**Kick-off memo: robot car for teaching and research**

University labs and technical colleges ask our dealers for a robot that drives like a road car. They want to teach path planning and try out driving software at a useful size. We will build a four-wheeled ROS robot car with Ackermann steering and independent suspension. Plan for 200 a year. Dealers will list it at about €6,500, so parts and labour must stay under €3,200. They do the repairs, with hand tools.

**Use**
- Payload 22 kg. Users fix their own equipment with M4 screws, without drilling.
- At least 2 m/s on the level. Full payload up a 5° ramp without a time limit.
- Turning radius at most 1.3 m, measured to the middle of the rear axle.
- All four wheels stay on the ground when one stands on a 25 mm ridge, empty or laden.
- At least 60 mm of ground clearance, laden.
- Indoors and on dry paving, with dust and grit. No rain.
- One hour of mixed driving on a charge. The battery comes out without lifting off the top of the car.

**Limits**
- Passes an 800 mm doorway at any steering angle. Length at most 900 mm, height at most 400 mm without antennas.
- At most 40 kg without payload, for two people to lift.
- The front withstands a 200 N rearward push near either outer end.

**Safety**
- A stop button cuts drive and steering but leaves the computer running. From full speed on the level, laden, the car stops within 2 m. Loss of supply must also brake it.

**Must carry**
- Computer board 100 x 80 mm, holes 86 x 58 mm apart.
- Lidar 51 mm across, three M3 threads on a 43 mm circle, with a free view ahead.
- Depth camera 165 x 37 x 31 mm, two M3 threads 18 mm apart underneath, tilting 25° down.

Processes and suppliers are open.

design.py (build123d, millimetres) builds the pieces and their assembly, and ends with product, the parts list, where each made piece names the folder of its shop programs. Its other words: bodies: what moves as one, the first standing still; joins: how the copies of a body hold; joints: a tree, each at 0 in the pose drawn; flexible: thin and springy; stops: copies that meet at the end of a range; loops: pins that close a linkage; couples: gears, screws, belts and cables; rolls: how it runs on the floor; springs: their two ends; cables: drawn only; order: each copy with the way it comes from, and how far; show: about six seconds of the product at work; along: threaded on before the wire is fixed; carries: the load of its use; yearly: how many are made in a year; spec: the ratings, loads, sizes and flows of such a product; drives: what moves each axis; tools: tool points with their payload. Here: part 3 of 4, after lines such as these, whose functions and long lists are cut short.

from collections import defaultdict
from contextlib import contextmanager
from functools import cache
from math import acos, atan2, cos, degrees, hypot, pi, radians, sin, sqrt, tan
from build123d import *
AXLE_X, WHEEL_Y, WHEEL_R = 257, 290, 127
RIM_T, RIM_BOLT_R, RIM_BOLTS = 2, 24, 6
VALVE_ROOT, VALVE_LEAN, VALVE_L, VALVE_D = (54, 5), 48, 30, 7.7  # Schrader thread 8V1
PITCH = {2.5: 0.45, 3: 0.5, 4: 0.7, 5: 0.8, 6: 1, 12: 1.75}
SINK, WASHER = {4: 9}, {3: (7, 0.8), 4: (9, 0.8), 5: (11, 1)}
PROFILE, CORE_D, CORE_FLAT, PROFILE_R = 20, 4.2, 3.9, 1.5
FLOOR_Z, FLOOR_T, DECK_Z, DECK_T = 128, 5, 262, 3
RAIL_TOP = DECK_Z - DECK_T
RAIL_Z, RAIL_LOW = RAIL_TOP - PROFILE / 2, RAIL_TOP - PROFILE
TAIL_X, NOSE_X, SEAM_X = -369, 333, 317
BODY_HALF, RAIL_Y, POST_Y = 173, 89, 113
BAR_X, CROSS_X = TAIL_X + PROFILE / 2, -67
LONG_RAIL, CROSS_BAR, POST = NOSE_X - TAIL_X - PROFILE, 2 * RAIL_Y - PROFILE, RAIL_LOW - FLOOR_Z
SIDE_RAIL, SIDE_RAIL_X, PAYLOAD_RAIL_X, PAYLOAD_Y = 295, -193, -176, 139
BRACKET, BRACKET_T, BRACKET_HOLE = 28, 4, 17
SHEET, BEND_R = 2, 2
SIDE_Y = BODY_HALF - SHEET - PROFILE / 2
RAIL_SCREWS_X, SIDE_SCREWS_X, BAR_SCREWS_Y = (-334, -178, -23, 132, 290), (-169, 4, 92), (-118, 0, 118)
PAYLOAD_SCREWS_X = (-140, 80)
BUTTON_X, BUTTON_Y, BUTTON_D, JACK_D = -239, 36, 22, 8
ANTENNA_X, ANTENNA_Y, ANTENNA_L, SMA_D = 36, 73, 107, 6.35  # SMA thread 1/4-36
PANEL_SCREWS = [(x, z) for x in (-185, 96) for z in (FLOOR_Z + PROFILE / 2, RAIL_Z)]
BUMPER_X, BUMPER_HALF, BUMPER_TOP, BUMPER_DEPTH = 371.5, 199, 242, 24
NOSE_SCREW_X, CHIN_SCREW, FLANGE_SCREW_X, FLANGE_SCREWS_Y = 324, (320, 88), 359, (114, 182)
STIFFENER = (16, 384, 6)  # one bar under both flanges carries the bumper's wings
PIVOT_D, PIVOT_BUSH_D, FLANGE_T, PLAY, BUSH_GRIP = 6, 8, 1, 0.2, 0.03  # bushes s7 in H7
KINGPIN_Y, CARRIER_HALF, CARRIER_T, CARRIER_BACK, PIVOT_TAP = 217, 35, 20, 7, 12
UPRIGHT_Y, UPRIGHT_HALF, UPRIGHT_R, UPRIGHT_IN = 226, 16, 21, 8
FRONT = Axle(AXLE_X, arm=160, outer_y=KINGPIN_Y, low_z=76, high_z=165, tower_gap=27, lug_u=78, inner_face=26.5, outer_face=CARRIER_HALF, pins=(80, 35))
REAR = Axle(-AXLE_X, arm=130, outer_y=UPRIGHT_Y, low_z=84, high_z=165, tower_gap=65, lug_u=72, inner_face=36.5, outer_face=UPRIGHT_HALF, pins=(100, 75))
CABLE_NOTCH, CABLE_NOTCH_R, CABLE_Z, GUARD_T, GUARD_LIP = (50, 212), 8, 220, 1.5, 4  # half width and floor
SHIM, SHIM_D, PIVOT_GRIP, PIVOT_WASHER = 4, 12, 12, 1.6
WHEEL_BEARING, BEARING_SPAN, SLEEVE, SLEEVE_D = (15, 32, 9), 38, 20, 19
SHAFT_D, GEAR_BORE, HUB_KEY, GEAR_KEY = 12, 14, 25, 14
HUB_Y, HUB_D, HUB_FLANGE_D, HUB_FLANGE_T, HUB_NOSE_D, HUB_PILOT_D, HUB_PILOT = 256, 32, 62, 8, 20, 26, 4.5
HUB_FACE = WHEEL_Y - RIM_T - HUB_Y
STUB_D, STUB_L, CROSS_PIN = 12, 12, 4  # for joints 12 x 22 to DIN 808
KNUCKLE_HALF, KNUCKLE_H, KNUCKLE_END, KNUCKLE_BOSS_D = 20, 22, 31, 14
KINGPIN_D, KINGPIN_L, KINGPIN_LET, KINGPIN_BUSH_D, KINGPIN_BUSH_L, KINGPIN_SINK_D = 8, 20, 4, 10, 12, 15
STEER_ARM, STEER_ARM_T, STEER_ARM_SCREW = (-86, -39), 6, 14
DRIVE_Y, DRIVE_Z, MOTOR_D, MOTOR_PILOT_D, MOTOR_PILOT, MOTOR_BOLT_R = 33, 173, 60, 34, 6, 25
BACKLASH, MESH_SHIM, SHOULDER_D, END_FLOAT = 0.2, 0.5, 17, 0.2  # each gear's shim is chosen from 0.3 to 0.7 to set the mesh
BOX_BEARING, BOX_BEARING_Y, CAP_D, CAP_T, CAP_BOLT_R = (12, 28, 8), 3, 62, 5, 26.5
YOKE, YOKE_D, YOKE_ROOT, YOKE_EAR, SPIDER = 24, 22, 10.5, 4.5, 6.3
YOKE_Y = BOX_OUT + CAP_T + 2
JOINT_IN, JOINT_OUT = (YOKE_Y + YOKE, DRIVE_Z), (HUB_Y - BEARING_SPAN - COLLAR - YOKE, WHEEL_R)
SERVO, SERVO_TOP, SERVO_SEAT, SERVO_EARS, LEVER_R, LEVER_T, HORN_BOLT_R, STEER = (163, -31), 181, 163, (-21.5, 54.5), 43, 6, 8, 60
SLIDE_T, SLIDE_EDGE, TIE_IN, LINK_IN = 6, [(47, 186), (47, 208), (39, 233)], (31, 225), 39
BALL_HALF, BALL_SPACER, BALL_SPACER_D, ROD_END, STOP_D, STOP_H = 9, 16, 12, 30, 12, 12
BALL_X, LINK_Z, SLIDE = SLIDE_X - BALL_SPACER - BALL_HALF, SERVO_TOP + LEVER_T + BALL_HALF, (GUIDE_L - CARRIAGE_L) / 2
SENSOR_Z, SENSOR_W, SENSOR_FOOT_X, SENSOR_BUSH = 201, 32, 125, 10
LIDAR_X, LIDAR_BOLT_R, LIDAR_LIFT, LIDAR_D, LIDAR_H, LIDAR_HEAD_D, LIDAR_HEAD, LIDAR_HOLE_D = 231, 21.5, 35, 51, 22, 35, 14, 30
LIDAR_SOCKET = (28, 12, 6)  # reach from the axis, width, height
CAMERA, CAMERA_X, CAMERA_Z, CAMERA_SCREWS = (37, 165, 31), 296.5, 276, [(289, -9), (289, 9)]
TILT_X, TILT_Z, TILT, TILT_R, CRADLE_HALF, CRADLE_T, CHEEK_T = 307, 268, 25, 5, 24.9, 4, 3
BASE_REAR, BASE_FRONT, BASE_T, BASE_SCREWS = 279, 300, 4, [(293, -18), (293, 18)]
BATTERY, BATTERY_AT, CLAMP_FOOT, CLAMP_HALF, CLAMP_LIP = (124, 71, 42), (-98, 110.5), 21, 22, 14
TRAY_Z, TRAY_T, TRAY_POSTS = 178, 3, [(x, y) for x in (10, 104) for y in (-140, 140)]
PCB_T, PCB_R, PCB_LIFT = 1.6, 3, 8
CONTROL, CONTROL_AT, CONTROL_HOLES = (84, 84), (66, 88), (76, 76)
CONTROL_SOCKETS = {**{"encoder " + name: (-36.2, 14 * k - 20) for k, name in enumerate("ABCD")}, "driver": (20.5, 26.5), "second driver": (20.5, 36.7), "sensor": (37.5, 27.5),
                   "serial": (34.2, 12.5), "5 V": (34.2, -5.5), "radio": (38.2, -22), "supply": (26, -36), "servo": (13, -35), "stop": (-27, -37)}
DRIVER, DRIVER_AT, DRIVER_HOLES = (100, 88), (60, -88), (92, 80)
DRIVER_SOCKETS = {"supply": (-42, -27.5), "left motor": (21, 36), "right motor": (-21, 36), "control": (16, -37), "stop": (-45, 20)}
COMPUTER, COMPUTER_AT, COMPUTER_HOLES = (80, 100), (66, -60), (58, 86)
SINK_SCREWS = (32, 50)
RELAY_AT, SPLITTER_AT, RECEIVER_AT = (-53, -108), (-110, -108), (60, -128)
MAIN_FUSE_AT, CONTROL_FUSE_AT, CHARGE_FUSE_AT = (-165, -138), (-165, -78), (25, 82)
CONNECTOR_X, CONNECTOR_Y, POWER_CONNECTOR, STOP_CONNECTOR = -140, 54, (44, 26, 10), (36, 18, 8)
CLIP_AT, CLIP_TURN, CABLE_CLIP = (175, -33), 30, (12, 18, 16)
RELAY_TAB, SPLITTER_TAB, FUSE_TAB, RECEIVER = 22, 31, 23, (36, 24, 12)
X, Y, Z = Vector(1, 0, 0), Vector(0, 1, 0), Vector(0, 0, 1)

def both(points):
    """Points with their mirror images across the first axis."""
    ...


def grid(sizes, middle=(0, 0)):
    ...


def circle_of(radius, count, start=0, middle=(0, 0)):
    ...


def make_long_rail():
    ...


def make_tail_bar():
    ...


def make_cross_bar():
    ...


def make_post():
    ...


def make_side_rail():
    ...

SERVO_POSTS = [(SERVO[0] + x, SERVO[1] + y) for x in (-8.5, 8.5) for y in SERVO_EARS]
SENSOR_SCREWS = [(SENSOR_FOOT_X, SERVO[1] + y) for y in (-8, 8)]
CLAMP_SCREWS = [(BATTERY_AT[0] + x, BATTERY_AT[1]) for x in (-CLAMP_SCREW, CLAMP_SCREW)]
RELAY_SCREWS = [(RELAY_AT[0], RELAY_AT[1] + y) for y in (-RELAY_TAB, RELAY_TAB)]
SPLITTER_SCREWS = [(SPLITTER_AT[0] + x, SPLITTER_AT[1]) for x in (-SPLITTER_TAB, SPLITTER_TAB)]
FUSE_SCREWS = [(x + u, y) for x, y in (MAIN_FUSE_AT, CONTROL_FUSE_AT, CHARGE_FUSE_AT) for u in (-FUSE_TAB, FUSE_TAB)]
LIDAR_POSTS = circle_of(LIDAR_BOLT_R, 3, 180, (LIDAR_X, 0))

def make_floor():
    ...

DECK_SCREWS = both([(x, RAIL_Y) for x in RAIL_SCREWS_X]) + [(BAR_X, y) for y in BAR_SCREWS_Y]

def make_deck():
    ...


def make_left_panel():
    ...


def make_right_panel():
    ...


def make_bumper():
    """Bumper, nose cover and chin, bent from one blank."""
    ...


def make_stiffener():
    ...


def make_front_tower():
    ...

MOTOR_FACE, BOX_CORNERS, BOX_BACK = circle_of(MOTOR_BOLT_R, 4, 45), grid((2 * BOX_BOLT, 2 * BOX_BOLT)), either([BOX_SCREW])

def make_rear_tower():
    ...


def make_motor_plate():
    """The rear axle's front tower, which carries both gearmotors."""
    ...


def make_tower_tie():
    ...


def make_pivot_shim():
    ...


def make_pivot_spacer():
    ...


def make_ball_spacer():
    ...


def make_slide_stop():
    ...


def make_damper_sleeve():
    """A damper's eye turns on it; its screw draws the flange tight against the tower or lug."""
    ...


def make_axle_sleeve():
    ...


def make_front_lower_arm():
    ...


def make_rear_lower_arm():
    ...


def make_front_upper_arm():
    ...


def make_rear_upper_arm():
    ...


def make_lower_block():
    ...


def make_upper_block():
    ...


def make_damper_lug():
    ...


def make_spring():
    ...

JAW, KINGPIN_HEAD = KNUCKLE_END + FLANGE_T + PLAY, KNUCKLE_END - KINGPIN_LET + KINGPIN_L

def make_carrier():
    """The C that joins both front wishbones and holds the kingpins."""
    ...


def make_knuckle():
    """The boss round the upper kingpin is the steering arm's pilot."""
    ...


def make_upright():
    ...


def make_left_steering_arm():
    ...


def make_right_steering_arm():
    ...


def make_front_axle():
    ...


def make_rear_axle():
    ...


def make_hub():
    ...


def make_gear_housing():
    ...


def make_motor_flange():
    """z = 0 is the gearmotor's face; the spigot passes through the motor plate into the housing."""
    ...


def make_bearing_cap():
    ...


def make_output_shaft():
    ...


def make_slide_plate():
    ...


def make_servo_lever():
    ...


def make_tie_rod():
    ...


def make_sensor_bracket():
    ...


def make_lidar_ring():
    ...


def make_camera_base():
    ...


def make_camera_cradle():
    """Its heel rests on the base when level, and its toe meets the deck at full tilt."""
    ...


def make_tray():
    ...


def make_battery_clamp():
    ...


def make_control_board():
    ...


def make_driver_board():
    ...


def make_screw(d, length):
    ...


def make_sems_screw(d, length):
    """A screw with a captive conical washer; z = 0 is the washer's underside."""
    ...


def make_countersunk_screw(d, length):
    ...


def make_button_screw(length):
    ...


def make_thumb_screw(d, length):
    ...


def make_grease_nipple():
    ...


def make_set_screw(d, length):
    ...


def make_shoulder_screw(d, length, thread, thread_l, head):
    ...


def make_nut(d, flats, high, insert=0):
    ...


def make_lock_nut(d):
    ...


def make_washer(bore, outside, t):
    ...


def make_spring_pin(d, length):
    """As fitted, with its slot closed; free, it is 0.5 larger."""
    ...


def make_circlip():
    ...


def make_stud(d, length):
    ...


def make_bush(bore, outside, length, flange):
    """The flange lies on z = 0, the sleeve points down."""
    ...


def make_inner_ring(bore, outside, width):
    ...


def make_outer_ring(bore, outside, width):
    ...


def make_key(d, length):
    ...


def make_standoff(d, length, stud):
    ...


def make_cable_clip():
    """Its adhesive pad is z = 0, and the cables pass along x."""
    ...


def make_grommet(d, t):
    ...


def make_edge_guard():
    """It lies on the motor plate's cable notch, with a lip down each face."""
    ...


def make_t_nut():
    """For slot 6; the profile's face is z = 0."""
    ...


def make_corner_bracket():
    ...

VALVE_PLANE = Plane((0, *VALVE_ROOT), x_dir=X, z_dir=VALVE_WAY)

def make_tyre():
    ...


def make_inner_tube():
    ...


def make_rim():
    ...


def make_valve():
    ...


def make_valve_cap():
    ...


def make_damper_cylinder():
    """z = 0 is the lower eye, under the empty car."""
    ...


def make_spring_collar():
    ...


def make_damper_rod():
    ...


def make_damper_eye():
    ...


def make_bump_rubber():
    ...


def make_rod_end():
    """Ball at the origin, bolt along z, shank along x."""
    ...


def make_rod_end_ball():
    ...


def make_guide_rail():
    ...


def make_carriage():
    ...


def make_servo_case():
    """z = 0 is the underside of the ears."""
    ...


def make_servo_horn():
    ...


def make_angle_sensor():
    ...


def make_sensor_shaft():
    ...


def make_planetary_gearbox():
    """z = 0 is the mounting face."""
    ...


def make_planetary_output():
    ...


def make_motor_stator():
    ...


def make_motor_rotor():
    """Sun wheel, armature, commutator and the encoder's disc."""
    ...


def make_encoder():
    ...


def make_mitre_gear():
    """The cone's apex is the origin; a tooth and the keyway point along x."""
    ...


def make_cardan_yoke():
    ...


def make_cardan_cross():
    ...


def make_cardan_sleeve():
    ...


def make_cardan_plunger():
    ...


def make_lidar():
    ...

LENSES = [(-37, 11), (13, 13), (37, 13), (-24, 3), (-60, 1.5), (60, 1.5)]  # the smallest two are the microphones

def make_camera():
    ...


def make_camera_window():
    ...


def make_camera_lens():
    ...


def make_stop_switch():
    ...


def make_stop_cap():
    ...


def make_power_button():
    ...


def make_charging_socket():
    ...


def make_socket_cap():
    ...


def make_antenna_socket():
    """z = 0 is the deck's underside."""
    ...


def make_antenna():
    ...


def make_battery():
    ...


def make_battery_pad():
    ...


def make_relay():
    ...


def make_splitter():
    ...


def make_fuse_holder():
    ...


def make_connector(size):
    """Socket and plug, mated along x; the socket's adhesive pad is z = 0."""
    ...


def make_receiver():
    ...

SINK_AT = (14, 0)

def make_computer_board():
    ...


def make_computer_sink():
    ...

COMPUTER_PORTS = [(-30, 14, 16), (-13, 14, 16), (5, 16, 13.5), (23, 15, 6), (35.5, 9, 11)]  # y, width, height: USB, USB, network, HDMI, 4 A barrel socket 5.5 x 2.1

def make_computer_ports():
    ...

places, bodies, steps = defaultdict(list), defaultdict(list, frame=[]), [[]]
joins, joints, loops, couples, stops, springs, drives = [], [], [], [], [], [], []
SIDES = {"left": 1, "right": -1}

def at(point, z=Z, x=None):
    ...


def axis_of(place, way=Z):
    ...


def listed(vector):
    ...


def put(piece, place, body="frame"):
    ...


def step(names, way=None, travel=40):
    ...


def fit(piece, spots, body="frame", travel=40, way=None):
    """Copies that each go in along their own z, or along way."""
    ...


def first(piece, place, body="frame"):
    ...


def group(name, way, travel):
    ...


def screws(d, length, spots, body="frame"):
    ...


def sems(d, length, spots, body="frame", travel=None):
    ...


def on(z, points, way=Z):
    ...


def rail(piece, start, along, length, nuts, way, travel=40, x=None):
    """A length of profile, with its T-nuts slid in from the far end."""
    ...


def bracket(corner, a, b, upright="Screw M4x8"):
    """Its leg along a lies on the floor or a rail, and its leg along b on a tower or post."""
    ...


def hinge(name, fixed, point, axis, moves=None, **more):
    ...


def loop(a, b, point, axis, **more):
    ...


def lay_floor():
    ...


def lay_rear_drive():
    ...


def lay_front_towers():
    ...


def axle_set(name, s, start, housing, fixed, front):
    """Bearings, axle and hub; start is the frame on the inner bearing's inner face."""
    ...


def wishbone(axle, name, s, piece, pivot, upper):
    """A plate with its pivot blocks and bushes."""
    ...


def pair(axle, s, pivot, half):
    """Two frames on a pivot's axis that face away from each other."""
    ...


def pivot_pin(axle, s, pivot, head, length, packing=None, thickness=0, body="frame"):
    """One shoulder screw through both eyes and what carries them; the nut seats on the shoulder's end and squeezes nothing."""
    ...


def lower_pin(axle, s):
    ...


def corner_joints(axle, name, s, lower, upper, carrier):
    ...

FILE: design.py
def lay_front_corner(side, s):
    name = f"front {side}"
    carrier, knuckle, middle = f"{name} carrier", f"{name} knuckle", Vector(AXLE_X, s * KINGPIN_Y, WHEEL_R)
    lower = wishbone(FRONT, name, s, "Front lower arm", FRONT.low_in, False)
    fit("Pivot spacer", pair(FRONT, s, FRONT.low_in, FRONT.face), way=Z, travel=50)
    lower_pin(FRONT, s)
    upper = wishbone(FRONT, name, s, "Front upper arm", FRONT.high_in, True)
    pivot_pin(FRONT, s, FRONT.high_in, FRONT.face, FRONT.high_pin)
    with group(carrier, Y * s, 50):
        c = first("Carrier", at(middle, -Y, X), carrier)
        for bush in fit("Kingpin bush", [at(middle + Z * (k * JAW), Z * -k) for k in (1, -1)], carrier, 18):
            joins.append([bush, c, "press"])
        with group(knuckle, -X, 65):
            housing = first("Knuckle", at(middle, -Y, X), knuckle)
            axle_set(name, s, at(middle - Y * (s * BEARING_SPAN / 2), Y * s, Z) * Rot(0, 0, 35), housing, knuckle, True)
            fit(f"{side.capitalize()} steering arm", [Pos(middle + Z * KNUCKLE_H)], knuckle, 15)
            fit("Countersunk screw M4x12", [Pos(middle + Vector(x, 0, KNUCKLE_H + STEER_ARM_T)) for x in (-STEER_ARM_SCREW, STEER_ARM_SCREW)], knuckle, 15)
        fit("Kingpin", [at(middle + Z * (k * KINGPIN_HEAD), Z * k) for k in (1, -1)], knuckle, 40)
    corner_joints(FRONT, name, s, lower, upper, carrier)
    hinge(knuckle, carrier, middle, Z)
    hinge(f"{name} wheel", knuckle, Vector(AXLE_X, s * WHEEL_Y, WHEEL_R), Y)


def lay_rear_corner(side, s):
    name = f"rear {side}"
    upright, wheel, output = f"{name} upright", f"{name} wheel", f"{side} output"
    inner, outer = (Vector(-AXLE_X, s * y, z) for y, z in (JOINT_IN, JOINT_OUT))
    along = (outer - inner).normalized()
    links = [f"{side} {link}" for link in ("inner cross", "cardan sleeve", "cardan plunger", "outer cross")]
    yokes = [put("Cardan yoke", at(inner, Y * s, Z), output), put("Cardan yoke", at(outer, Y * -s, Z), wheel)]
    step([*yokes, put("Cardan cross", at(inner, Y, X), links[0]), put("Cardan sleeve", at(inner, -along, X), links[1]),
          put("Cardan plunger", at(outer, along, X), links[2]), put("Cardan cross", at(outer, Y, X), links[3])], Y * s, 30)
    pin = lambda y, z, body: fit("Cross pin", [at((-AXLE_X, s * y, z - YOKE_D / 2))], body, 90)[0]
    joins.append([pin(YOKE_Y + STUB_L / 2, DRIVE_Z, output), yokes[0], "press"])
    lower = wishbone(REAR, name, s, "Rear lower arm", REAR.low_in, False)
    lower_pin(REAR, s)
    upper = wishbone(REAR, name, s, "Rear upper arm", REAR.high_in, True)
    fit("Pivot shim", pair(REAR, s, REAR.high_in, REAR.gap / 2 - SHIM - 0.1), way=Y * -s, travel=16)
    pivot_pin(REAR, s, REAR.high_in, REAR.face, REAR.high_pin, "Washer M6", PIVOT_WASHER)
    with group(upright, Y * s, 40):
        housing = first("Upright", at((-AXLE_X, s * UPRIGHT_Y, WHEEL_R), Y * s, X * -s), upright)
        axle_set(name, s, at((-AXLE_X, s * (HUB_Y - BEARING_SPAN), WHEEL_R), Y * s, Z), housing, upright, False)
    joins.append([pin(JOINT_OUT[0] + YOKE - STUB_L / 2, WHEEL_R, wheel), yokes[1], "press"])
    corner_joints(REAR, name, s, lower, upper, upright)
    hinge(wheel, upright, Vector(-AXLE_X, s * WHEEL_Y, WHEEL_R), Y)
    hinge(links[0], output, inner, Z)
    hinge(links[1], links[0], inner, X)
    joints.append({"name": links[2], "type": "slide", "on": links[1], "moves": links[2], "at": listed((inner + outer) / 2), "axis": listed(along)})
    hinge(links[3], links[2], outer, X)
    for k in (1, -1):  # both trunnions
        loop(links[3], wheel, outer + Z * (k * (SPIDER + 2)), Z)


def steering_rod(body, piece, length, ends, way, travel):
    """A rod with two rod ends; each end is its ball's middle, its bolt's direction and the body that the bolt is in."""
    middle, along = (ends[0][0] + ends[1][0]) / 2, (ends[1][0] - ends[0][0]).normalized()
    square = lambda v: (v - along * v.dot(along)).normalized()
    with group(body, way, travel):
        first(piece, at(middle + along * (length / 2), along, square(Z)), body)
        for (ball, bolt, holder), inward in zip(ends, (along, -along)):
            fit("Jam nut", [at(ball + inward * ROD_END, inward, square(Z))], body, 20, -inward)
            step([put("Rod end", at(ball, square(bolt), inward), body), put("Rod end ball", at(ball, bolt), holder)], -inward, 15)
    joints.append({"name": body, "type": "ball", "on": "slide", "moves": body, "at": listed(ends[0][0]), "axis": listed(along)})
    loop(body, ends[1][2], ends[1][0], Z, type="ball")
    fit("Ball spacer", [at(ends[0][0] + X * BALL_HALF, X)], "slide", 14, -Z if piece == "Link rod" else Z)
    screws(6, 40, [at(ends[0][0] - X * BALL_HALF, -X)], "slide")


def lay_steering():
    fit("Servo standoff", on(FLOOR_Z, SERVO_POSTS), travel=10)
    seat = Pos(*SERVO, SERVO_SEAT)
    step(servo := [put("Servo", seat), put("Servo horn", seat, "steering")], Z, 45)
    screws(4, 10, on(SERVO_SEAT + 4, SERVO_POSTS))
    fit("Servo lever", [Pos(*SERVO, SERVO_TOP)], "steering", 10)
    screws(3, 10, on(SERVO_TOP + LEVER_T, circle_of(HORN_BOLT_R, 4, 45, SERVO)), "steering")
    hinge("steering", "frame", Vector(*SERVO, SERVO_TOP), Z, range=[-STEER, STEER])
    # the servo turns 180 degrees; the slide's stops leave it 120, which turn the car about a radius of 1.1 m
    drives.append({"joint": "steering", "by": servo, "rated": 5.9, "peak": 5.9, "speed": 430, "brake": False})
    tip = Vector(SERVO[0] + LEVER_R, SERVO[1], LINK_Z)
    steering_rod("link", "Link rod", 30, [(Vector(BALL_X, LINK_IN, LINK_Z), X, "slide"), (tip, Z, "steering")], Z, 20)
    fit("Button screw M6x25", [Pos(tip + Z * BALL_HALF)], "steering", 28)
    for side, s in SIDES.items():
        knuckle = f"front {side} knuckle"
        ball = Vector(AXLE_X + STEER_ARM[0], s * (KINGPIN_Y + STEER_ARM[1]), WHEEL_R + KNUCKLE_H + STEER_ARM_T + BALL_HALF)
        steering_rod(f"{side} tie rod", "Tie rod", 0, [(Vector(BALL_X, s * TIE_IN[0], TIE_IN[1]), X, "slide"), (ball, Z, knuckle)], Y * s, 240)
        screws(6, 35, [Pos(ball + Z * BALL_HALF)], knuckle)
        fit("Lock nut M6", [at(ball - Z * (BALL_HALF + STEER_ARM_T), -Z)], knuckle, 12)
    with group("angle sensor", Z, 30):
        first("Sensor bracket", Location())
        step([put("Angle sensor", Pos(*SERVO, SENSOR_Z)), put("Sensor shaft", Pos(*SERVO, SENSOR_Z), "steering")], Z, 25)
        fit("Sensor nut", [at((*SERVO, SENSOR_Z - SHEET), -Z)], travel=20)
    screws(4, 6, on(FLOOR_Z + SHEET, SENSOR_SCREWS))


def lay_electrics():
    """The pack comes out behind the left panel, once its clamp's two thumb screws are undone."""
    fit("Battery", on(FLOOR_Z, [BATTERY_AT]))
    with group("battery clamp", Z, 50):
        clamp = first("Battery clamp", Pos(*BATTERY_AT, FLOOR_Z))
        joins.append([fit("Battery pad", on(FLOOR_Z + BATTERY[2], [BATTERY_AT]), way=-Z, travel=50)[0], clamp, "glue"])  # the foam is squeezed from 3 to 2
    fit("Thumb screw", on(FLOOR_Z + SHEET, CLAMP_SCREWS), travel=12)
    for piece, middle, turn in (("Relay", RELAY_AT, 90), ("Splitter", SPLITTER_AT, 0), ("Fuse holder", MAIN_FUSE_AT, 0), ("Control fuse holder", CONTROL_FUSE_AT, 0),
                                ("Charge fuse holder", CHARGE_FUSE_AT, 0)):
        fit(piece, [Pos(*middle, FLOOR_Z) * Rot(0, 0, turn)])
    screws(4, 8, on(FLOOR_Z + 4, RELAY_SCREWS + SPLITTER_SCREWS + FUSE_SCREWS))
    circuit("Driver board", FLOOR_Z, DRIVER_AT, DRIVER_HOLES)
    fit("Tray standoff", on(FLOOR_Z, TRAY_POSTS), travel=10)
    tray, top = fit("Tray", [Pos(0, 0, TRAY_Z)], travel=20)[0], TRAY_Z + TRAY_T
    screws(4, 8, on(top, TRAY_POSTS))
    circuit("Control board", top, CONTROL_AT, CONTROL_HOLES)
    fit("Computer standoff", on(top, grid(COMPUTER_HOLES, COMPUTER_AT)), travel=10)
    seat = Pos(*COMPUTER_AT, top + PCB_LIFT)
    step(computer := [put(piece, seat) for piece in ("Computer board", "Computer heat sink", "Computer ports")], Z, 20)
    joins.append([computer[2], computer[0], "solder"])
    screws(2.5, 8, [seat * Pos(x, y, PCB_T + 10) for x, y in grid(SINK_SCREWS, SINK_AT)])
    screws(2.5, 6, on(top + PCB_LIFT + PCB_T, grid(COMPUTER_HOLES, COMPUTER_AT)))
    joins.append([fit("Receiver", on(top, [RECEIVER_AT]), travel=20)[0], tray, "glue"])  # by its adhesive pad, which isn't drawn


def circuit(piece, z, middle, pattern):
    fit("Board standoff", on(z, grid(pattern, middle)), travel=10)
    fit(piece, on(z + PCB_LIFT, [middle]), travel=20)
    screws(3, 6, on(z + PCB_LIFT + PCB_T, grid(pattern, middle)))

def lay_upper_frame():
    tower_tops = [(AXLE_X + FRONT.face, 1), (REAR.face - AXLE_X, 1)]
    with group("upper frame", Z, 40):
        first("Cross bar", at((CROSS_X, -CROSS_BAR / 2, RAIL_Z), Y))
        for s in (1, -1):
            nuts = [((x, s * RAIL_Y, RAIL_TOP), Z) for x in (*RAIL_SCREWS_X, NOSE_SCREW_X)] + [((x + k * BRACKET_HOLE, s * RAIL_Y, RAIL_LOW), -Z) for x, k in tower_tops]
            rail("Long rail", (TAIL_X + PROFILE, s * RAIL_Y, RAIL_Z), X, LONG_RAIL, nuts, Y * s, x=Y * s)
            screws(5, 25, [at((CROSS_X, s * (RAIL_Y + CORE_FLAT - 0.2), RAIL_Z), Y * s)])
        nuts = [((BAR_X, y, RAIL_TOP), Z) for y in BAR_SCREWS_Y] + [((BAR_X, s * (POST_Y + PROFILE / 2 + BRACKET_HOLE), RAIL_LOW), -Z) for s in (1, -1)]
        rail("Tail bar", (BAR_X, -BODY_HALF, RAIL_Z), Y, 2 * BODY_HALF, nuts, -X, x=-X)
        screws(5, 25, [at((BAR_X - CORE_FLAT + 0.2, s * RAIL_Y, RAIL_Z), -X) for s in (1, -1)])
    for s in (1, -1):
        bracket((BAR_X, s * (POST_Y + PROFILE / 2), RAIL_LOW), Y * s, -Z, "Sems screw M4x10")
        for x, k in tower_tops:
            bracket((x, s * RAIL_Y, RAIL_LOW), X * k, -Z)


def lay_deck():
    with group("deck", Z, 60):
        deck = first("Deck", Pos(0, 0, RAIL_TOP))
        for s in (1, -1):
            nuts = [((x, s * SIDE_Y, RAIL_TOP), Z) for x in SIDE_SCREWS_X] + [((x, s * (BODY_HALF - SHEET), z), Y * s) for x, z in PANEL_SCREWS if z == RAIL_Z]
            rail("Side rail", (SIDE_RAIL_X, s * SIDE_Y, RAIL_Z), X, SIDE_RAIL, nuts, -Z)
            screws(4, 8, on(DECK_Z, [(x, s * SIDE_Y) for x in SIDE_SCREWS_X]))
            rail("Side rail", (PAYLOAD_RAIL_X, s * PAYLOAD_Y, DECK_Z + PROFILE / 2), X, SIDE_RAIL, [((x, s * PAYLOAD_Y, DECK_Z), -Z) for x in PAYLOAD_SCREWS_X], Z)
            screws(4, 8, on(RAIL_TOP, [(x, s * PAYLOAD_Y) for x in PAYLOAD_SCREWS_X], -Z))
        step([put(piece, Pos(BUTTON_X, -BUTTON_Y, DECK_Z)) for piece in ("Stop switch", "Stop cap")], Z, 40)
        fit("Power button", on(DECK_Z, [(BUTTON_X, BUTTON_Y)]))
        fit("Button nut", on(RAIL_TOP, both([(BUTTON_X, BUTTON_Y)]), -Z))
        socket = fit("Charging socket", on(DECK_Z, [(BUTTON_X, 0)]), travel=16)[0]
        fit("Socket nut", on(RAIL_TOP, [(BUTTON_X, 0)], -Z), travel=14)
        cap = fit("Socket cap", on(DECK_Z, [(BUTTON_X, 0)]), "socket cap", 8)[0]
        antennas = both([(ANTENNA_X, ANTENNA_Y)])
        fit("Antenna socket", on(RAIL_TOP, antennas), way=-Z, travel=15)
        fit("Antenna nut", on(DECK_Z, antennas), travel=12)
        fit("Antenna", on(DECK_Z + 5, antennas), travel=10)
        fit("Lidar ring", on(DECK_Z, [(LIDAR_X, 0)]), travel=10)
        fit("Deck grommet", on(RAIL_TOP, [(LIDAR_X, 0)]), travel=12)
        joins.append([fit("Cable clip", [at((*CLIP_AT, RAIL_TOP), -Z, X.rotate(Axis.Z, CLIP_TURN))], travel=10)[0], deck, "glue"])
        for piece, s in (("Power connector", 1), ("Stop connector", -1)):
            joins.append([fit(piece, on(RAIL_TOP, [(CONNECTOR_X, s * CONNECTOR_Y)], -Z), travel=15)[0], deck, "glue"])
        with group("lidar", Z, 20):
            first("Lidar", Pos(LIDAR_X, 0, DECK_Z + SHEET + LIDAR_LIFT))
            fit("Lidar standoff", on(DECK_Z + SHEET + LIDAR_LIFT, LIDAR_POSTS, -Z), travel=10)
        screws(3, 10, on(RAIL_TOP, LIDAR_POSTS, -Z))
        base = fit("Camera base", [Location()], travel=20)[0]
        screws(3, 8, on(RAIL_TOP, BASE_SCREWS, -Z))
        with group("camera", Z, 20):
            cradle, seat = first("Camera cradle", Location(), "camera"), Pos(CAMERA_X, 0, CAMERA_Z)
            lenses = [put("Camera lens", seat * at((CAMERA[0] / 2 - 2, y, CAMERA[2] / 2), X), "camera") for y, d in LENSES if d > 10]
            step([put("Camera", seat, "camera"), put("Camera window", seat, "camera"), *lenses], Z, 10)
            screws(3, 8, on(CAMERA_Z - CRADLE_T, CAMERA_SCREWS, -Z), "camera")
        cheeks = [at((TILT_X, s * (CRADLE_HALF + 0.1 + CHEEK_T), TILT_Z), Y * s) for s in (1, -1)]
        washers = fit("Wave washer", cheeks, "camera", 8)
        screws(4, 12, [cheek * Pos(0, 0, 0.5) for cheek in cheeks], "camera")
    screws(4, 8, on(DECK_Z, DECK_SCREWS))
    joints.append({"name": "socket cap", "type": "slide", "on": "frame", "moves": "socket cap", "at": [BUTTON_X, 0, DECK_Z], "axis": [0, 0, 1], "range": [0, 12], "loose": True, "holds_by": [cap, socket]})
    hinge("camera tilt", "frame", Vector(TILT_X, 0, TILT_Z), Y, "camera", range=[0, TILT], holds_by=[washers[0], base])
    stops.extend([{"joint": "camera tilt", "at": 0, "between": [cradle, base]}, {"joint": "camera tilt", "at": TILT, "between": [cradle, deck]}])


def lay_covers():
    for side, s in SIDES.items():
        fit(f"{side.capitalize()} panel", [Location()], way=Y * s, travel=40)
        sems(4, 8, [at((x, s * BODY_HALF, z), Y * s) for x, z in PANEL_SCREWS])
    with group("bumper", X, 60):
        first("Bumper", Location())
        fit("Stiffener", on(BUMPER_TOP - SHEET - STIFFENER[2], [(FLANGE_SCREW_X, 0)]), way=-X, travel=25)
        screws(4, 8, on(BUMPER_TOP, both([(FLANGE_SCREW_X, y) for y in FLANGE_SCREWS_Y])))
    sems(4, 8, on(RAIL_TOP + SHEET, both([(NOSE_SCREW_X, RAIL_Y)])))
    fit("Lock nut M5", on(FLOOR_Z - FLOOR_T - SHEET, both([CHIN_SCREW]), -Z), travel=14)


def lay_wheels():
    """Each is a closed unit, and goes on and comes off inflated."""
    for name, hub in hubs.items():
        wheel, middle = f"{name} wheel", hub * Pos(0, 0, HUB_FACE + RIM_T) * Rot(0, 0, -90)
        valve = middle * Location(VALVE_PLANE)
        unit = [put(piece, middle, wheel) for piece in ("Tyre", "Inner tube", "Rim")]
        unit += [put("Valve", valve, wheel), put("Valve cap", valve * Pos(0, 0, VALVE_L - 2), wheel)]
        step(unit, axis_of(hub), 70)
        joins.append([unit[3], unit[1], "glue"])  # the valve is vulcanised into the tube
        screws(4, 12, [middle * Pos(x, y, RIM_T) for x, y in circle_of(RIM_BOLT_R, RIM_BOLTS)], wheel)
        rolling.append([wheel, unit[0]])


hubs, rolling = {}, []
lay_floor()
lay_rear_drive()
lay_front_towers()
for side, s in SIDES.items():
    lay_rear_corner(side, s)
lay_electrics()
lay_upper_frame()
for side, s in SIDES.items():
    lay_front_corner(side, s)
lay_steering()
lay_deck()
lay_covers()
lay_wheels()


def copies(piece, solid):
    return [place * solid for place in places[piece]]


ALLOY, SHEET_ALLOY, PROFILE_ALLOY = "aluminium 6061-T6", "aluminium 5052-H32", "aluminium 6063-T6"
STAINLESS, BAR_STAINLESS, SHAFT_STEEL, PLATE_STEEL = "stainless steel 304", "stainless steel 303", "steel C45", "structural steel S355"
BRIGHT, SATIN, BLACK, STEEL, ZINC = "aluminium", "#b4b5b3 anodised aluminium", "black anodised aluminium", "stainless steel", "zinc steel"
WHEEL = "pneumatic wheel 4.10/3.50-4 with spot-welded steel rim and tube"
GEARMOTOR = "planetary gearbox 1:18 with DC motor 24 V 100 W and 500-line encoder, keyed 14 mm shaft"
CARDAN = "telescopic cardan shaft 22 mm, bores 12"
DAMPER_UNIT = "oil damper 105 mm, stroke 33, with threaded spring collar"
ROD_END_UNIT = "rod end M6 female with high-misalignment ball, 28 degrees each way"
GUIDE = "linear guide MGN12C, rail 110"
SERVO_UNIT = "digital servo 60 kg cm, 7.4 V 25 W, with disc horn"
SENSOR_UNIT = "rotary angle sensor 22 mm, 3.3 V, flatted 6 mm shaft"
CAMERA_UNIT = "depth camera 640 x 480, USB 5 V 2.4 W"
STOP_UNIT = "emergency stop switch 22 mm, two normally closed contacts, 24 V 5 A"
COMPUTER_UNIT = "Jetson Nano computer with heat sink and Wi-Fi card, 5 V 10 W"
SMA_PITCH, VALVE_PITCH = 25.4 / 36, 25.4 / 32


def made(folder, material, finish):
    return {"folder": folder, "material": material, "finish": finish}


def thread(male, d, start, end, pitch=None):
    return {"male": male, "d": d, "pitch": pitch or PITCH[d], "from": list(start), "to": list(end)}


def bought(name, finish, material, grams, *threads):
    return {"bought": name, "finish": finish, "material": material, "grams": grams, **({"threads": list(threads)} if threads else {})}


def standoff(d, length, stud, finish, grams):
    return bought(f"hexagon standoff M{d} x {length} + {stud}, male and female", finish, "brass", grams,
                  thread(True, d, (0, 0, 0), (0, 0, -stud)), thread(False, d, (0, 0, length), (0, 0, length - min(length - 2, 9))))


def shoulder_screw(d, length, m, tip, finish):
    grams = round(0.0062 * (d * d * (length + 1.8 * d) + m * m * tip))
    return bought(f"shoulder screw {d} x {length}, M{m} x {tip}, class 12.9", finish, "steel", grams, thread(True, m, (0, 0, -length), (0, 0, -length - tip)))


def sems_screw(d, length):
    return bought(f"socket cap screw M{d} x {length} with captive conical washer", STEEL, STAINLESS, round(0.0062 * d * d * (length + 3 * d), 1),
                  thread(True, d, (0, 0, 0), (0, 0, WASHER[d][1] - length)))


def pose(wheels=0, steering=0, tilt=0, twist=0):
    arms = {f"{end} {side} lower arm": max(0, twist * s * k) for side, s in SIDES.items() for end, k in (("front", -1), ("rear", 1))}
    return {"left output": wheels, "right output": wheels, "steering": steering, "camera tilt": tilt, **arms}


def cable(d, colour, *corners, start="frame"):
    """Straight runs between corners, with bends of three diameters; start is the body that holds its first end."""
    corners = [Vector(corner) for corner in corners]
    ways = [(b - a).normalized() for a, b in zip(corners, corners[1:])]
    through = [[start, corners[0], ways[0]]]
    for corner, before, after in zip(corners[1:], ways, ways[1:]):
        reach = 3.1 * d * tan(radians(before.get_angle(after)) / 2)
        through += [["frame", corner - before * reach, before], ["frame", corner + after * reach, after]]
    through.append(["frame", corners[-1], ways[-1]])
    return {"d": d, "finish": colour + " rubber", "through": [[body, listed(point), listed(way)] for body, point, way in through]}


def arch(d, colour, start, end, z):
    """Up from one terminal, across at height z and down to the other."""
    return cable(d, colour, start, (*start[:2], z), (*end[:2], z), end)


def socket(board, name, z, shift=(0, 0)):
    (x, y), (u, v), seat = (CONTROL_AT, CONTROL_SOCKETS[name], TRAY_Z + TRAY_T) if board == "control" else (DRIVER_AT, DRIVER_SOCKETS[name], FLOOR_Z)
    return x + u + shift[0], y + v + shift[1], seat + PCB_LIFT + PCB_T + z


def pole(k, s):
    """A wire's way into the splitter's pole k: plus lies toward the middle of the car (s = 1), minus outside."""
    x, y = SPLITTER_AT[0] - 20 + 8 * k, SPLITTER_AT[1]
    return (x, y + s * 29, FLOOR_Z + 9), (x, y + s * 16, FLOOR_Z + 9)


def to_pole(k, s, z):
    return ((*pole(k, s)[0][:2], z), *pole(k, s))


def blade(i, j, z=FLOOR_Z + 32):
    return RELAY_AT[0] + 8 * i, RELAY_AT[1] + 8 * j, z


def port(k, z, x=8):
    """A lead's way into the computer's port k."""
    y, z = COMPUTER_AT[1] + COMPUTER_PORTS[k][0], TRAY_Z + TRAY_T + PCB_LIFT + PCB_T + z
    return (x, y, z), (COMPUTER_AT[0] - COMPUTER[0] / 2 + 8, y, z)


def way_in(s, y, end):
    """A lead's way into the left (s = 1) or right connector under the deck, at its rear (end = -1) or front end."""
    length, _, high = POWER_CONNECTOR if s > 0 else STOP_CONNECTOR
    return [(CONNECTOR_X + end * (length / 2 + out), s * CONNECTOR_Y + y, RAIL_TOP - high / 2) for out in (14, 0)]


def from_deck(d, colour, terminal, s, y):
    """Down from a terminal, forward through the motor plate's notch and up to its connector."""
    return cable(d, colour, terminal, (*terminal[:2], CABLE_Z), (-202, terminal[1], CABLE_Z), *way_in(s, y, -1))


def to_car(s, y, z):
    """Out of a connector and down to height z."""
    return [*way_in(s, y, 1)[::-1], (*way_in(s, y, 1)[0][:2], z)]


def lay_cables():
    top = FLOOR_Z + BATTERY[2]
    pack = lambda x, z=top: (BATTERY_AT[0] + x, BATTERY_AT[1] - 29, z)
    fuse, small_fuse, charge_fuse = (lambda s, y=0, z=FLOOR_Z + 14, at=at: (at[0] + s * 13.5, at[1] + y, z) for at in (MAIN_FUSE_AT, CONTROL_FUSE_AT, CHARGE_FUSE_AT))
    inlet = lambda s, x=0: socket("driver", "supply", 5, (x - 9, 3.6 * s))
    brake, pack_front = socket("driver", "stop", 3, (0, -1.25)), (BATTERY_AT[0] + BATTERY[0] / 2, CHARGE_FUSE_AT[1], 160)
    leads = [from_deck(3.2, "red", (BUTTON_X + 4 * k, BUTTON_Y + 3 * k, DECK_Z - 30), 1, 3 * k + 5) for k in (-1, 1)]
    leads += [from_deck(2, colour, (BUTTON_X, 1.5 * k, DECK_Z - 13), 1, 1.5 * k - 7) for k, colour in ((-1, "red"), (1, "black"))]
    leads += [from_deck(1.6, "yellow", (BUTTON_X + 4 * k, 2 * k - 3 - BUTTON_Y, DECK_Z - 34), -1, 2 * k - 3) for k in (-1, 1)]
    leads += [
        from_deck(2, "grey", (BUTTON_X, 4 - BUTTON_Y, DECK_Z - 34), -1, 4),
        arch(3.2, "red", pack(-48), fuse(1), 208),
        cable(3.2, "red", *to_car(1, 2, 222), fuse(-1, z=222), fuse(-1)),
        cable(3.2, "red", *to_car(1, 8, 217), *to_pole(2, 1, 217)),
        cable(3.2, "red", *to_pole(0, 1, 166)[::-1], small_fuse(1, z=166), small_fuse(1)),
        cable(3.2, "black", pack(-40), pack(-40, 212), *to_pole(0, -1, 212)),
        cable(3.2, "red", *to_pole(5, 1, 176)[::-1], blade(-1, 1, 176), blade(-1, 1)),
        cable(3.2, "red", blade(1, 1), blade(1, 1, 172), (*inlet(1, -32)[:2], 172), inlet(1, -32), inlet(1, 10)),
        cable(3.2, "black", *to_pole(5, -1, 162)[::-1], (-32, -137, 162), inlet(-1, -30), inlet(-1, 10)),
        cable(1.6, "yellow", *to_car(-1, -5, 200), small_fuse(-1, -2, 200), small_fuse(-1, -2)),
        cable(1.6, "yellow", *to_car(-1, -1, 206), blade(-1, -1, 206), blade(-1, -1)),
        cable(1.6, "yellow", blade(-1, -1.25), blade(-1, -1.25, 167), (-10, -125, 167), (*brake[:2], 167), brake),
        cable(1.6, "black", blade(1, -1), blade(1, -1, 182), *to_pole(4, -1, 182)),
        cable(2, "grey", *to_car(-1, 4, 222), socket("control", "stop", 31.4), socket("control", "stop", 3)),
        cable(2, "red", pack_front, charge_fuse(-1, z=160), charge_fuse(-1)),
        cable(2, "red", *to_car(1, -8.5, 236), (-88, 68, 226), (-88, 68, 166), (20, 68, 166), charge_fuse(1, z=166), charge_fuse(1)),
        cable(2, "black", *to_car(1, -5.5, 240), pack(14, 232), pack(40, 220), pack(40)),
    ]
    for s, colour in ((1, "red"), (-1, "black")):
        plug = socket("control", "supply", 10, (2.54 * s, 0))
        source = (small_fuse(-1, 2), small_fuse(-1, 2, 230)) if s > 0 else to_pole(3, s, 228)[::-1]
        leads.append(cable(2, colour, *source, (-60, 60 + 2 * s, 229 + s), (*plug[:2], 229 + s), plug))
        for side, k in SIDES.items():
            y, run, plug = k * DRIVE_Y - 2.5 * s, k * 20 - 2.5 * s, socket("driver", side + " motor", 5, (-2.5 * s, 2))
            leads.append(cable(3, colour, (-54, y, DRIVE_Z + MOTOR_D / 2 - 0.2), (-54, y, 215), (-8, run, 215), (-8, run, plug[2]), (plug[0], run, plug[2]), plug))
    for k, name in ((1, "encoder A"), (-1, "encoder B")):
        plug, z = socket("control", name, 3.5, (-4, 0)), 211 - 1.5 * k
        leads.append(cable(2.5, "grey", (-32, k * DRIVE_Y, DRIVE_Z + 28), (-32, k * DRIVE_Y, z), (-28, plug[1], z), (-12, plug[1], z), (4, *plug[1:]), plug))
    ribbon, ribbon_end, servo_plug = socket("control", "driver", 8), socket("driver", "control", 8), socket("control", "servo", 8)
    leads += [
        cable(1, "grey", ribbon, (*ribbon[:2], 210), (118, ribbon[1], 210), (118, ribbon[1], 168), (*ribbon_end[:2], 168), ribbon_end),
        cable(2.5, "orange", (SERVO[0] - 15, 8, 140), (130, 8, 140), (130, 8, 214), (*servo_plug[:2], 214), servo_plug),
        arch(2, "grey", (*SERVO, SENSOR_Z + 15), socket("control", "sensor", 3), 232),
        cable(2.5, "grey", (RECEIVER_AT[0] + RECEIVER[0] / 2, RECEIVER_AT[1], 188), (118, RECEIVER_AT[1], 188), (118, RECEIVER_AT[1], 220), socket("control", "radio", 29.4), socket("control", "radio", 8)),
    ]
    for name, high, k, z, out, level in (("5 V", 3.5, 4, 4, 132, 227), ("5 V", 9.5, 4, 7, 124, 223), ("serial", 3.5, 1, 4, 138, 236)):
        plug, way = socket("control", name, high, (6, 0)), port(k, z, z + 4)
        leads.append(cable(3 if k == 4 else 3.5, "black", plug, (out, *plug[1:]), (out, plug[1], level), (60, way[0][1], level), (*way[0][:2], level), *way))
    lane = RAIL_TOP - 11
    x, z = LIDAR_X - LIDAR_SOCKET[0], DECK_Z + SHEET + LIDAR_LIFT + 4.5
    leads.append(cable(2, "black", (x, -4.5, z), (x - 6.5, -4.5, z), (x - 6.5, -7, DECK_Z + 12), (LIDAR_X - 4, -7, DECK_Z + 12), (LIDAR_X - 4, -7, lane), (130, -62, lane), (115, -62, 230), (40, -62, 230),
                       (*port(1, 12, 12)[0][:2], 230), *port(1, 12, 12)))
    leads.append(cable(3.5, "black", (CAMERA_X - CAMERA[0] / 2, 4, CAMERA_Z + 6), (LIDAR_X + 5, 4, CAMERA_Z + 2), (LIDAR_X + 5, 4, lane), (130, -55, lane), (70, -70, 232),
                       (*port(0, 12)[0][:2], 232), *port(0, 12), start="camera"))
    for s in (1, -1):
        card = (COMPUTER_AT[0] - 8.5, COMPUTER_AT[1] + 4 * s, TRAY_Z + TRAY_T + PCB_LIFT + PCB_T + 6)
        leads.append(arch(1.2, "black", (ANTENNA_X, s * ANTENNA_Y, RAIL_TOP - 10), card, 238))
    return leads


# Rails: battery 22.2 V 15 A, through the 15 A fuse and the power button to the splitter. The charging socket leads through its own 5 A fuse to the pack's protection board, 0.75 mm2.
#   Motor rail 22.2 V 12 A: splitter, relay contact, XT60 of the driver board, 2.5 mm2. Comparators on that board hold each motor to 12 A, and what both draw from the pack to 12 A.
#   Control rail 3 A at most, from the splitter through the 5 A fuse, 0.75 mm2: the three relays' coils and the control board, which makes
#   5.1 V 3 A for the computer (both 5 V sockets, 1.5 A each, to its barrel socket), 5.1 V 1 A for itself and the receiver, 7.4 V 3.5 A for the servo, 3.3 V 0.3 A for the sensors.
# Left and right motor (6 A rated): bridges A and B of the driver board, each through its brake relay, a pair of 2.5 mm2 each to an XT30.
# Their encoders: sockets A and B of the control board, four cores each; C, D and the second driver header serve four-motor cars and stay empty.
# Bridge signals and currents: a ten-core ribbon between both boards.
# Servo, angle sensor and receiver: their headers on the control board. Lidar, camera and the controller's serial port: USB of the computer. Antennas: coaxial leads to its Wi-Fi card.
# Stop button: its first contact (yellow) feeds the coils of the motor rail's relay and of both brake relays. When it opens, or the supply fails, the rail is cut and the brake relays
#   fall back and short the motors: 12 N m a wheel from full speed. Its second contact (grey) enables the servo's converter, and tells the controller.
# The leads of both buttons and of the charging socket part at the two connectors under the deck, behind the side panels.
# Each lead is drawn to its socket, without its plug, and the pack's leads without their T-plug
cables = lay_cables()


if __name__ == "__main__":
    assembly = Compound(children=[
        *copies("Deck", make_deck()),  # Deck
        *copies("Floor", make_floor()),  # Floor
        *copies("Left panel", make_left_panel()),  # Left panel
        *copies("Right panel", make_right_panel()),  # Right panel
        *copies("Bumper", make_bumper()),  # Bumper
        *copies("Stiffener", make_stiffener()),  # Stiffener
        *copies("Long rail", make_long_rail()),  # Long rail
        *copies("Tail bar", make_tail_bar()),  # Tail bar
        *copies("Cross bar", make_cross_bar()),  # Cross bar
        *copies("Post", make_post()),  # Post
        *copies("Side rail", make_side_rail()),  # Side rail
        *copies("Front tower", make_front_tower()),  # Front tower
        *copies("Rear tower", make_rear_tower()),  # Rear tower
        *copies("Motor plate", make_motor_plate()),  # Motor plate
        *copies("Tower tie", make_tower_tie()),  # Tower tie
        *copies("Pivot shim", make_pivot_shim()),  # Pivot shim
        *copies("Pivot spacer", make_pivot_spacer()),  # Pivot spacer
        *copies("Front lower arm", make_front_lower_arm()),  # Front lower arm
        *copies("Front upper arm", make_front_upper_arm()),  # Front upper arm
        *copies("Rear lower arm", make_rear_lower_arm()),  # Rear lower arm
        *copies("Rear upper arm", make_rear_upper_arm()),  # Rear upper arm
        *copies("Lower block", make_lower_block()),  # Lower block
        *copies("Upper block", make_upper_block()),  # Upper block
        *copies("Damper lug", make_damper_lug()),  # Damper lug
        *copies("Damper sleeve", make_damper_sleeve()),  # Damper sleeve
        *copies("Carrier", make_carrier()),  # Carrier
        *copies("Knuckle", make_knuckle()),  # Knuckle
        *copies("Upright", make_upright()),  # Upright
        *copies("Hub", make_hub()),  # Hub
        *copies("Spring", make_spring()),  # Spring
        *copies("Left steering arm", make_left_steering_arm()),  # Left steering arm
        *copies("Right steering arm", make_right_steering_arm()),  # Right steering arm
        *copies("Front axle", make_front_axle()),  # Front axle
        *copies("Rear axle", make_rear_axle()),  # Rear axle
        *copies("Axle sleeve", make_axle_sleeve()),  # Axle sleeve
        *copies("Gear housing", make_gear_housing()),  # Gear housing
        *copies("Motor flange", make_motor_flange()),  # Motor flange
        *copies("Bearing cap", make_bearing_cap()),  # Bearing cap
        *copies("Output shaft", make_output_shaft()),  # Output shaft
        *copies("Slide plate", make_slide_plate()),  # Slide plate
        *copies("Slide stop", make_slide_stop()),  # Slide stop
        *copies("Ball spacer", make_ball_spacer()),  # Ball spacer
        *copies("Servo lever", make_servo_lever()),  # Servo lever
        *copies("Tie rod", make_tie_rod()),  # Tie rod
        *copies("Sensor bracket", make_sensor_bracket()),  # Sensor bracket
        *copies("Lidar ring", make_lidar_ring()),  # Lidar ring
        *copies("Camera base", make_camera_base()),  # Camera base
        *copies("Camera cradle", make_camera_cradle()),  # Camera cradle
        *copies("Tray", make_tray()),  # Tray
        *copies("Battery clamp", make_battery_clamp()),  # Battery clamp
        *copies("Control board", make_control_board()),  # Control board
        *copies("Driver board", make_driver_board()),  # Driver board
        *copies("Tyre", make_tyre()),  # Tyre
        *copies("Inner tube", make_inner_tube()),  # Inner tube
        *copies("Rim", make_rim()),  # Rim
        *copies("Valve", make_valve()),  # Valve
        *copies("Valve cap", make_valve_cap()),  # Valve cap
        *copies("Planetary gearbox", make_planetary_gearbox()),  # Planetary gearbox
        *copies("Planetary output", make_planetary_output()),  # Planetary output
        *copies("Motor stator", make_motor_stator()),  # Motor stator
        *copies("Motor rotor", make_motor_rotor()),  # Motor rotor
        *copies("Encoder", make_encoder()),  # Encoder
        *copies("Mitre gear", make_mitre_gear()),  # Mitre gear
        *copies("Pinion shim", make_washer(GEAR_BORE, 20, MESH_SHIM)),  # Pinion shim
        *copies("Bearing shim", make_washer(20, BOX_BEARING[1] - 0.1, MESH_SHIM)),  # Bearing shim
        *copies("Grease nipple", make_grease_nipple()),  # Grease nipple
        *copies("Cardan yoke", make_cardan_yoke()),  # Cardan yoke
        *copies("Cardan cross", make_cardan_cross()),  # Cardan cross
        *copies("Cardan sleeve", make_cardan_sleeve()),  # Cardan sleeve
        *copies("Cardan plunger", make_cardan_plunger()),  # Cardan plunger
        *copies("Damper cylinder", make_damper_cylinder()),  # Damper cylinder
        *copies("Damper rod", make_damper_rod()),  # Damper rod
        *copies("Damper eye", make_damper_eye()),  # Damper eye
        *copies("Spring collar", make_spring_collar()),  # Spring collar
        *copies("Bump rubber", make_bump_rubber()),  # Bump rubber
        *copies("Rod end", make_rod_end()),  # Rod end
        *copies("Rod end ball", make_rod_end_ball()),  # Rod end ball
        *copies("Guide rail", make_guide_rail()),  # Guide rail
        *copies("Carriage", make_carriage()),  # Carriage
        *copies("Servo", make_servo_case()),  # Servo
        *copies("Servo horn", make_servo_horn()),  # Servo horn
        *copies("Angle sensor", make_angle_sensor()),  # Angle sensor
        *copies("Sensor shaft", make_sensor_shaft()),  # Sensor shaft
        *copies("Lidar", make_lidar()),  # Lidar
        *copies("Camera", make_camera()),  # Camera
        *copies("Camera window", make_camera_window()),  # Camera window
        *copies("Camera lens", make_camera_lens()),  # Camera lens
        *copies("Stop switch", make_stop_switch()),  # Stop switch
        *copies("Stop cap", make_stop_cap()),  # Stop cap
        *copies("Power button", make_power_button()),  # Power button
        *copies("Button nut", make_nut(BUTTON_D, 25, 3.2)),  # Button nut
        *copies("Charging socket", make_charging_socket()),  # Charging socket
        *copies("Socket nut", make_nut(JACK_D, 13, 4)),  # Socket nut
        *copies("Socket cap", make_socket_cap()),  # Socket cap
        *copies("Antenna socket", make_antenna_socket()),  # Antenna socket
        *copies("Antenna nut", make_nut(SMA_D, 8, 2)),  # Antenna nut
        *copies("Antenna", make_antenna()),  # Antenna
        *copies("Battery", make_battery()),  # Battery
        *copies("Battery pad", make_battery_pad()),  # Battery pad
        *copies("Relay", make_relay()),  # Relay
        *copies("Splitter", make_splitter()),  # Splitter
        *copies("Fuse holder", make_fuse_holder()),  # Fuse holder
        *copies("Control fuse holder", make_fuse_holder()),  # Control fuse holder
        *copies("Charge fuse holder", make_fuse_holder()),  # Charge fuse holder
        *copies("Power connector", make_connector(POWER_CONNECTOR)),  # Power connector
        *copies("Stop connector", make_connector(STOP_CONNECTOR)),  # Stop connector
        *copies("Receiver", make_receiver()),  # Receiver
        *copies("Computer board", make_computer_board()),  # Computer board
        *copies("Computer heat sink", make_computer_sink()),  # Computer heat sink
        *copies("Computer ports", make_computer_ports()),  # Computer ports
        *copies("Edge guard", make_edge_guard()),  # Edge guard
        *copies("Deck grommet", make_grommet(LIDAR_HOLE_D, DECK_T + SHEET)),  # Deck grommet
        *copies("Cable clip", make_cable_clip()),  # Cable clip
        *copies("Corner bracket", make_corner_bracket()),  # Corner bracket
        *copies("T-nut", make_t_nut()),  # T-nut
        *copies("Servo standoff", make_standoff(4, SERVO_SEAT - FLOOR_Z, 6)),  # Servo standoff
        *copies("Tray standoff", make_standoff(4, TRAY_Z - FLOOR_Z, 6)),  # Tray standoff
        *copies("Board standoff", make_standoff(3, PCB_LIFT, 4)),  # Board standoff
        *copies("Computer standoff", make_standoff(2.5, PCB_LIFT, 4)),  # Computer standoff
        *copies("Lidar standoff", make_standoff(3, LIDAR_LIFT, 6)),  # Lidar standoff
        *copies("Pivot bush", make_bush(PIVOT_D, PIVOT_BUSH_D, 10, 12)),  # Pivot bush
        *copies("Kingpin bush", make_bush(KINGPIN_D, KINGPIN_BUSH_D, KINGPIN_BUSH_L, 15)),  # Kingpin bush
        *copies("Shoulder screw 6x20", make_shoulder_screw(PIVOT_D, 20, 5, 9.5, 10)),  # Shoulder screw 6x20
        *copies("Shoulder screw 6x35", make_shoulder_screw(PIVOT_D, 35, 5, 9.5, 10)),  # Shoulder screw 6x35
        *copies("Shoulder screw 6x55", make_shoulder_screw(PIVOT_D, 55, 5, 9.5, 10)),  # Shoulder screw 6x55
        *copies("Shoulder screw 6x75", make_shoulder_screw(PIVOT_D, 75, 5, 9.5, 10)),  # Shoulder screw 6x75
        *copies("Shoulder screw 6x80", make_shoulder_screw(PIVOT_D, 80, 5, 9.5, 10)),  # Shoulder screw 6x80
        *copies("Shoulder screw 6x100", make_shoulder_screw(PIVOT_D, 100, 5, 9.5, 10)),  # Shoulder screw 6x100
        *copies("Kingpin", make_shoulder_screw(KINGPIN_D, KINGPIN_L, 6, 11, 13)),  # Kingpin
        *copies("Damper screw", make_sems_screw(5, 20)),  # Damper screw
        *copies("Outer ring 6002", make_outer_ring(*WHEEL_BEARING)),  # Outer ring 6002
        *copies("Inner ring 6002", make_inner_ring(*WHEEL_BEARING)),  # Inner ring 6002
        *copies("Outer ring 6001", make_outer_ring(*BOX_BEARING)),  # Outer ring 6001
        *copies("Inner ring 6001", make_inner_ring(*BOX_BEARING)),  # Inner ring 6001
        *copies("Hub key", make_key(SHAFT_D, HUB_KEY)),  # Hub key
        *copies("Gear key", make_key(GEAR_BORE, GEAR_KEY)),  # Gear key
        *copies("Cross pin", make_spring_pin(CROSS_PIN, YOKE_D)),  # Cross pin
        *copies("Circlip", make_circlip()),  # Circlip
        *copies("Sems screw M3x10", make_sems_screw(3, 10)),  # Sems screw M3x10
        *copies("Sems screw M4x8", make_sems_screw(4, 8)),  # Sems screw M4x8
        *copies("Sems screw M4x10", make_sems_screw(4, 10)),  # Sems screw M4x10
        *copies("Sems screw M5x16", make_sems_screw(5, 16)),  # Sems screw M5x16
        *copies("Thumb screw", make_thumb_screw(4, 8)),  # Thumb screw
        *copies("Washer M6", make_washer(6.4, 12, PIVOT_WASHER)),  # Washer M6
        *copies("Set screw", make_set_screw(4, 5)),  # Set screw
        *copies("Link rod", make_stud(6, 30)),  # Link rod
        *copies("Jam nut", make_nut(6, 10, 3)),  # Jam nut
        *copies("Sensor nut", make_nut(SENSOR_BUSH, 16, 5)),  # Sensor nut
        *copies("Lock nut M4", make_lock_nut(4)),  # Lock nut M4
        *copies("Lock nut M5", make_lock_nut(5)),  # Lock nut M5
        *copies("Lock nut M6", make_lock_nut(6)),  # Lock nut M6
        *copies("Lock nut M12", make_lock_nut(12)),  # Lock nut M12
        *copies("Washer M12", make_washer(13, 24, 2.5)),  # Washer M12

        *copies("Wave washer", make_washer(4.3, 9, 0.5)),  # Wave washer
        *copies("Button screw M6x25", make_button_screw(25)),  # Button screw M6x25
        *copies("Countersunk screw M4x12", make_countersunk_screw(4, 12)),  # Countersunk screw M4x12
        *copies("Screw M2.5x6", make_screw(2.5, 6)),  # Screw M2.5x6
        *copies("Screw M2.5x8", make_screw(2.5, 8)),  # Screw M2.5x8
        *copies("Screw M3x6", make_screw(3, 6)),  # Screw M3x6
        *copies("Screw M3x8", make_screw(3, 8)),  # Screw M3x8
        *copies("Screw M3x10", make_screw(3, 10)),  # Screw M3x10
        *copies("Screw M4x6", make_screw(4, 6)),  # Screw M4x6
        *copies("Screw M4x8", make_screw(4, 8)),  # Screw M4x8
        *copies("Screw M4x10", make_screw(4, 10)),  # Screw M4x10
        *copies("Screw M4x12", make_screw(4, 12)),  # Screw M4x12
        *copies("Screw M4x45", make_screw(4, 45)),  # Screw M4x45
        *copies("Screw M5x12", make_screw(5, 12)),  # Screw M5x12
        *copies("Screw M5x16", make_screw(5, 16)),  # Screw M5x16
        *copies("Screw M5x25", make_screw(5, 25)),  # Screw M5x25
        *copies("Screw M5x80", make_screw(5, 80)),  # Screw M5x80
        *copies("Screw M6x35", make_screw(6, 35)),  # Screw M6x35
        *copies("Screw M6x40", make_screw(6, 40)),  # Screw M6x40
    ])

product = {
    "name": "Ackermann steering ROS robot car with independent suspension",
    "yearly": 200,
    "pieces": {
        "Deck": made("deck", SHEET_ALLOY, SATIN),
        "Floor": made("floor", SHEET_ALLOY, SATIN),
        "Left panel": made("left_panel", SHEET_ALLOY, SATIN),
        "Right panel": made("right_panel", SHEET_ALLOY, SATIN),
        "Bumper": made("bumper", SHEET_ALLOY, SATIN),
        "Stiffener": made("stiffener", ALLOY, BRIGHT),
        "Long rail": made("long_rail", PROFILE_ALLOY, BRIGHT),
        "Tail bar": made("tail_bar", PROFILE_ALLOY, BRIGHT),
        "Cross bar": made("cross_bar", PROFILE_ALLOY, BRIGHT),
        "Post": made("post", PROFILE_ALLOY, BRIGHT),
        "Side rail": made("side_rail", PROFILE_ALLOY, BRIGHT),
        "Front tower": made("front_tower", STAINLESS, STEEL),
        "Rear tower": made("rear_tower", STAINLESS, STEEL),
        "Motor plate": made("motor_plate", STAINLESS, STEEL),
        "Tower tie": made("tower_tie", ALLOY, BRIGHT),
        "Pivot shim": made("pivot_shim", ALLOY, BRIGHT),
        "Pivot spacer": made("pivot_spacer", ALLOY, BRIGHT),
        "Front lower arm": made("front_lower_arm", ALLOY, BRIGHT),
        "Front upper arm": made("front_upper_arm", ALLOY, BRIGHT),
        "Rear lower arm": made("rear_lower_arm", ALLOY, BRIGHT),
        "Rear upper arm": made("rear_upper_arm", ALLOY, BRIGHT),
        "Lower block": made("lower_block", ALLOY, BRIGHT),
        "Upper block": made("upper_block", ALLOY, BRIGHT),
        "Damper lug": made("damper_lug", ALLOY, BRIGHT),
        "Damper sleeve": made("damper_sleeve", BAR_STAINLESS, STEEL),
        "Carrier": made("carrier", ALLOY, BRIGHT),
        "Knuckle": made("knuckle", ALLOY, BRIGHT),
        "Upright": made("upright", ALLOY, BRIGHT),
        "Hub": made("hub", SHAFT_STEEL, ZINC),
        "Spring": made("spring", "spring steel", "blackened steel"),
        "Left steering arm": made("left_steering_arm", PLATE_STEEL, ZINC),
        "Right steering arm": made("right_steering_arm", PLATE_STEEL, ZINC),
        "Front axle": made("front_axle", SHAFT_STEEL, ZINC),
        "Rear axle": made("rear_axle", SHAFT_STEEL, ZINC),
        "Axle sleeve": made("axle_sleeve", BAR_STAINLESS, STEEL),
        "Gear housing": made("gear_housing", ALLOY, BLACK),
        "Motor flange": made("motor_flange", ALLOY, BLACK),
        "Bearing cap": made("bearing_cap", ALLOY, BLACK),
        "Output shaft": made("output_shaft", SHAFT_STEEL, ZINC),
        "Slide plate": made("slide_plate", STAINLESS, STEEL),
        "Slide stop": made("slide_stop", ALLOY, BRIGHT),
        "Ball spacer": made("ball_spacer", ALLOY, BRIGHT),
        "Servo lever": made("servo_lever", STAINLESS, STEEL),
        "Tie rod": made("tie_rod", BAR_STAINLESS, STEEL),
        "Sensor bracket": made("sensor_bracket", SHEET_ALLOY, SATIN),
        "Lidar ring": made("lidar_ring", SHEET_ALLOY, BLACK),
        "Camera base": made("camera_base", ALLOY, BLACK),
        "Camera cradle": made("camera_cradle", ALLOY, BLACK),
        "Tray": made("tray", SHEET_ALLOY, SATIN),
        "Battery clamp": made("battery_clamp", SHEET_ALLOY, SATIN),
        "Control board": made("control_board", "FR4", "green plastic"),
        "Driver board": made("driver_board", "FR4", "green plastic"),
        "Tyre": bought(WHEEL, "black rubber", "rubber NR", 850),
        "Inner tube": bought(WHEEL, "black rubber", "rubber", 190),
        "Rim": bought(WHEEL, "#c9c9cb paint", "steel", 590),
        "Valve": bought(WHEEL, "brass", "brass", 12, thread(True, VALVE_D, (0, 0, VALVE_L + 6), (0, 0, VALVE_L - 4), VALVE_PITCH)),
        "Valve cap": bought(WHEEL, "black plastic", "PP", 0.5, thread(False, VALVE_D, (0, 0, 0), (0, 0, 8), VALVE_PITCH)),
        "Planetary gearbox": bought(GEARMOTOR, "blackened steel", "steel", 800, *[thread(False, 5, (x, y, 0), (x, y, -10)) for x, y in MOTOR_FACE]),
        "Planetary output": bought(GEARMOTOR, "steel", "steel", 380),
        "Motor stator": bought(GEARMOTOR, "black paint", "steel", 950),
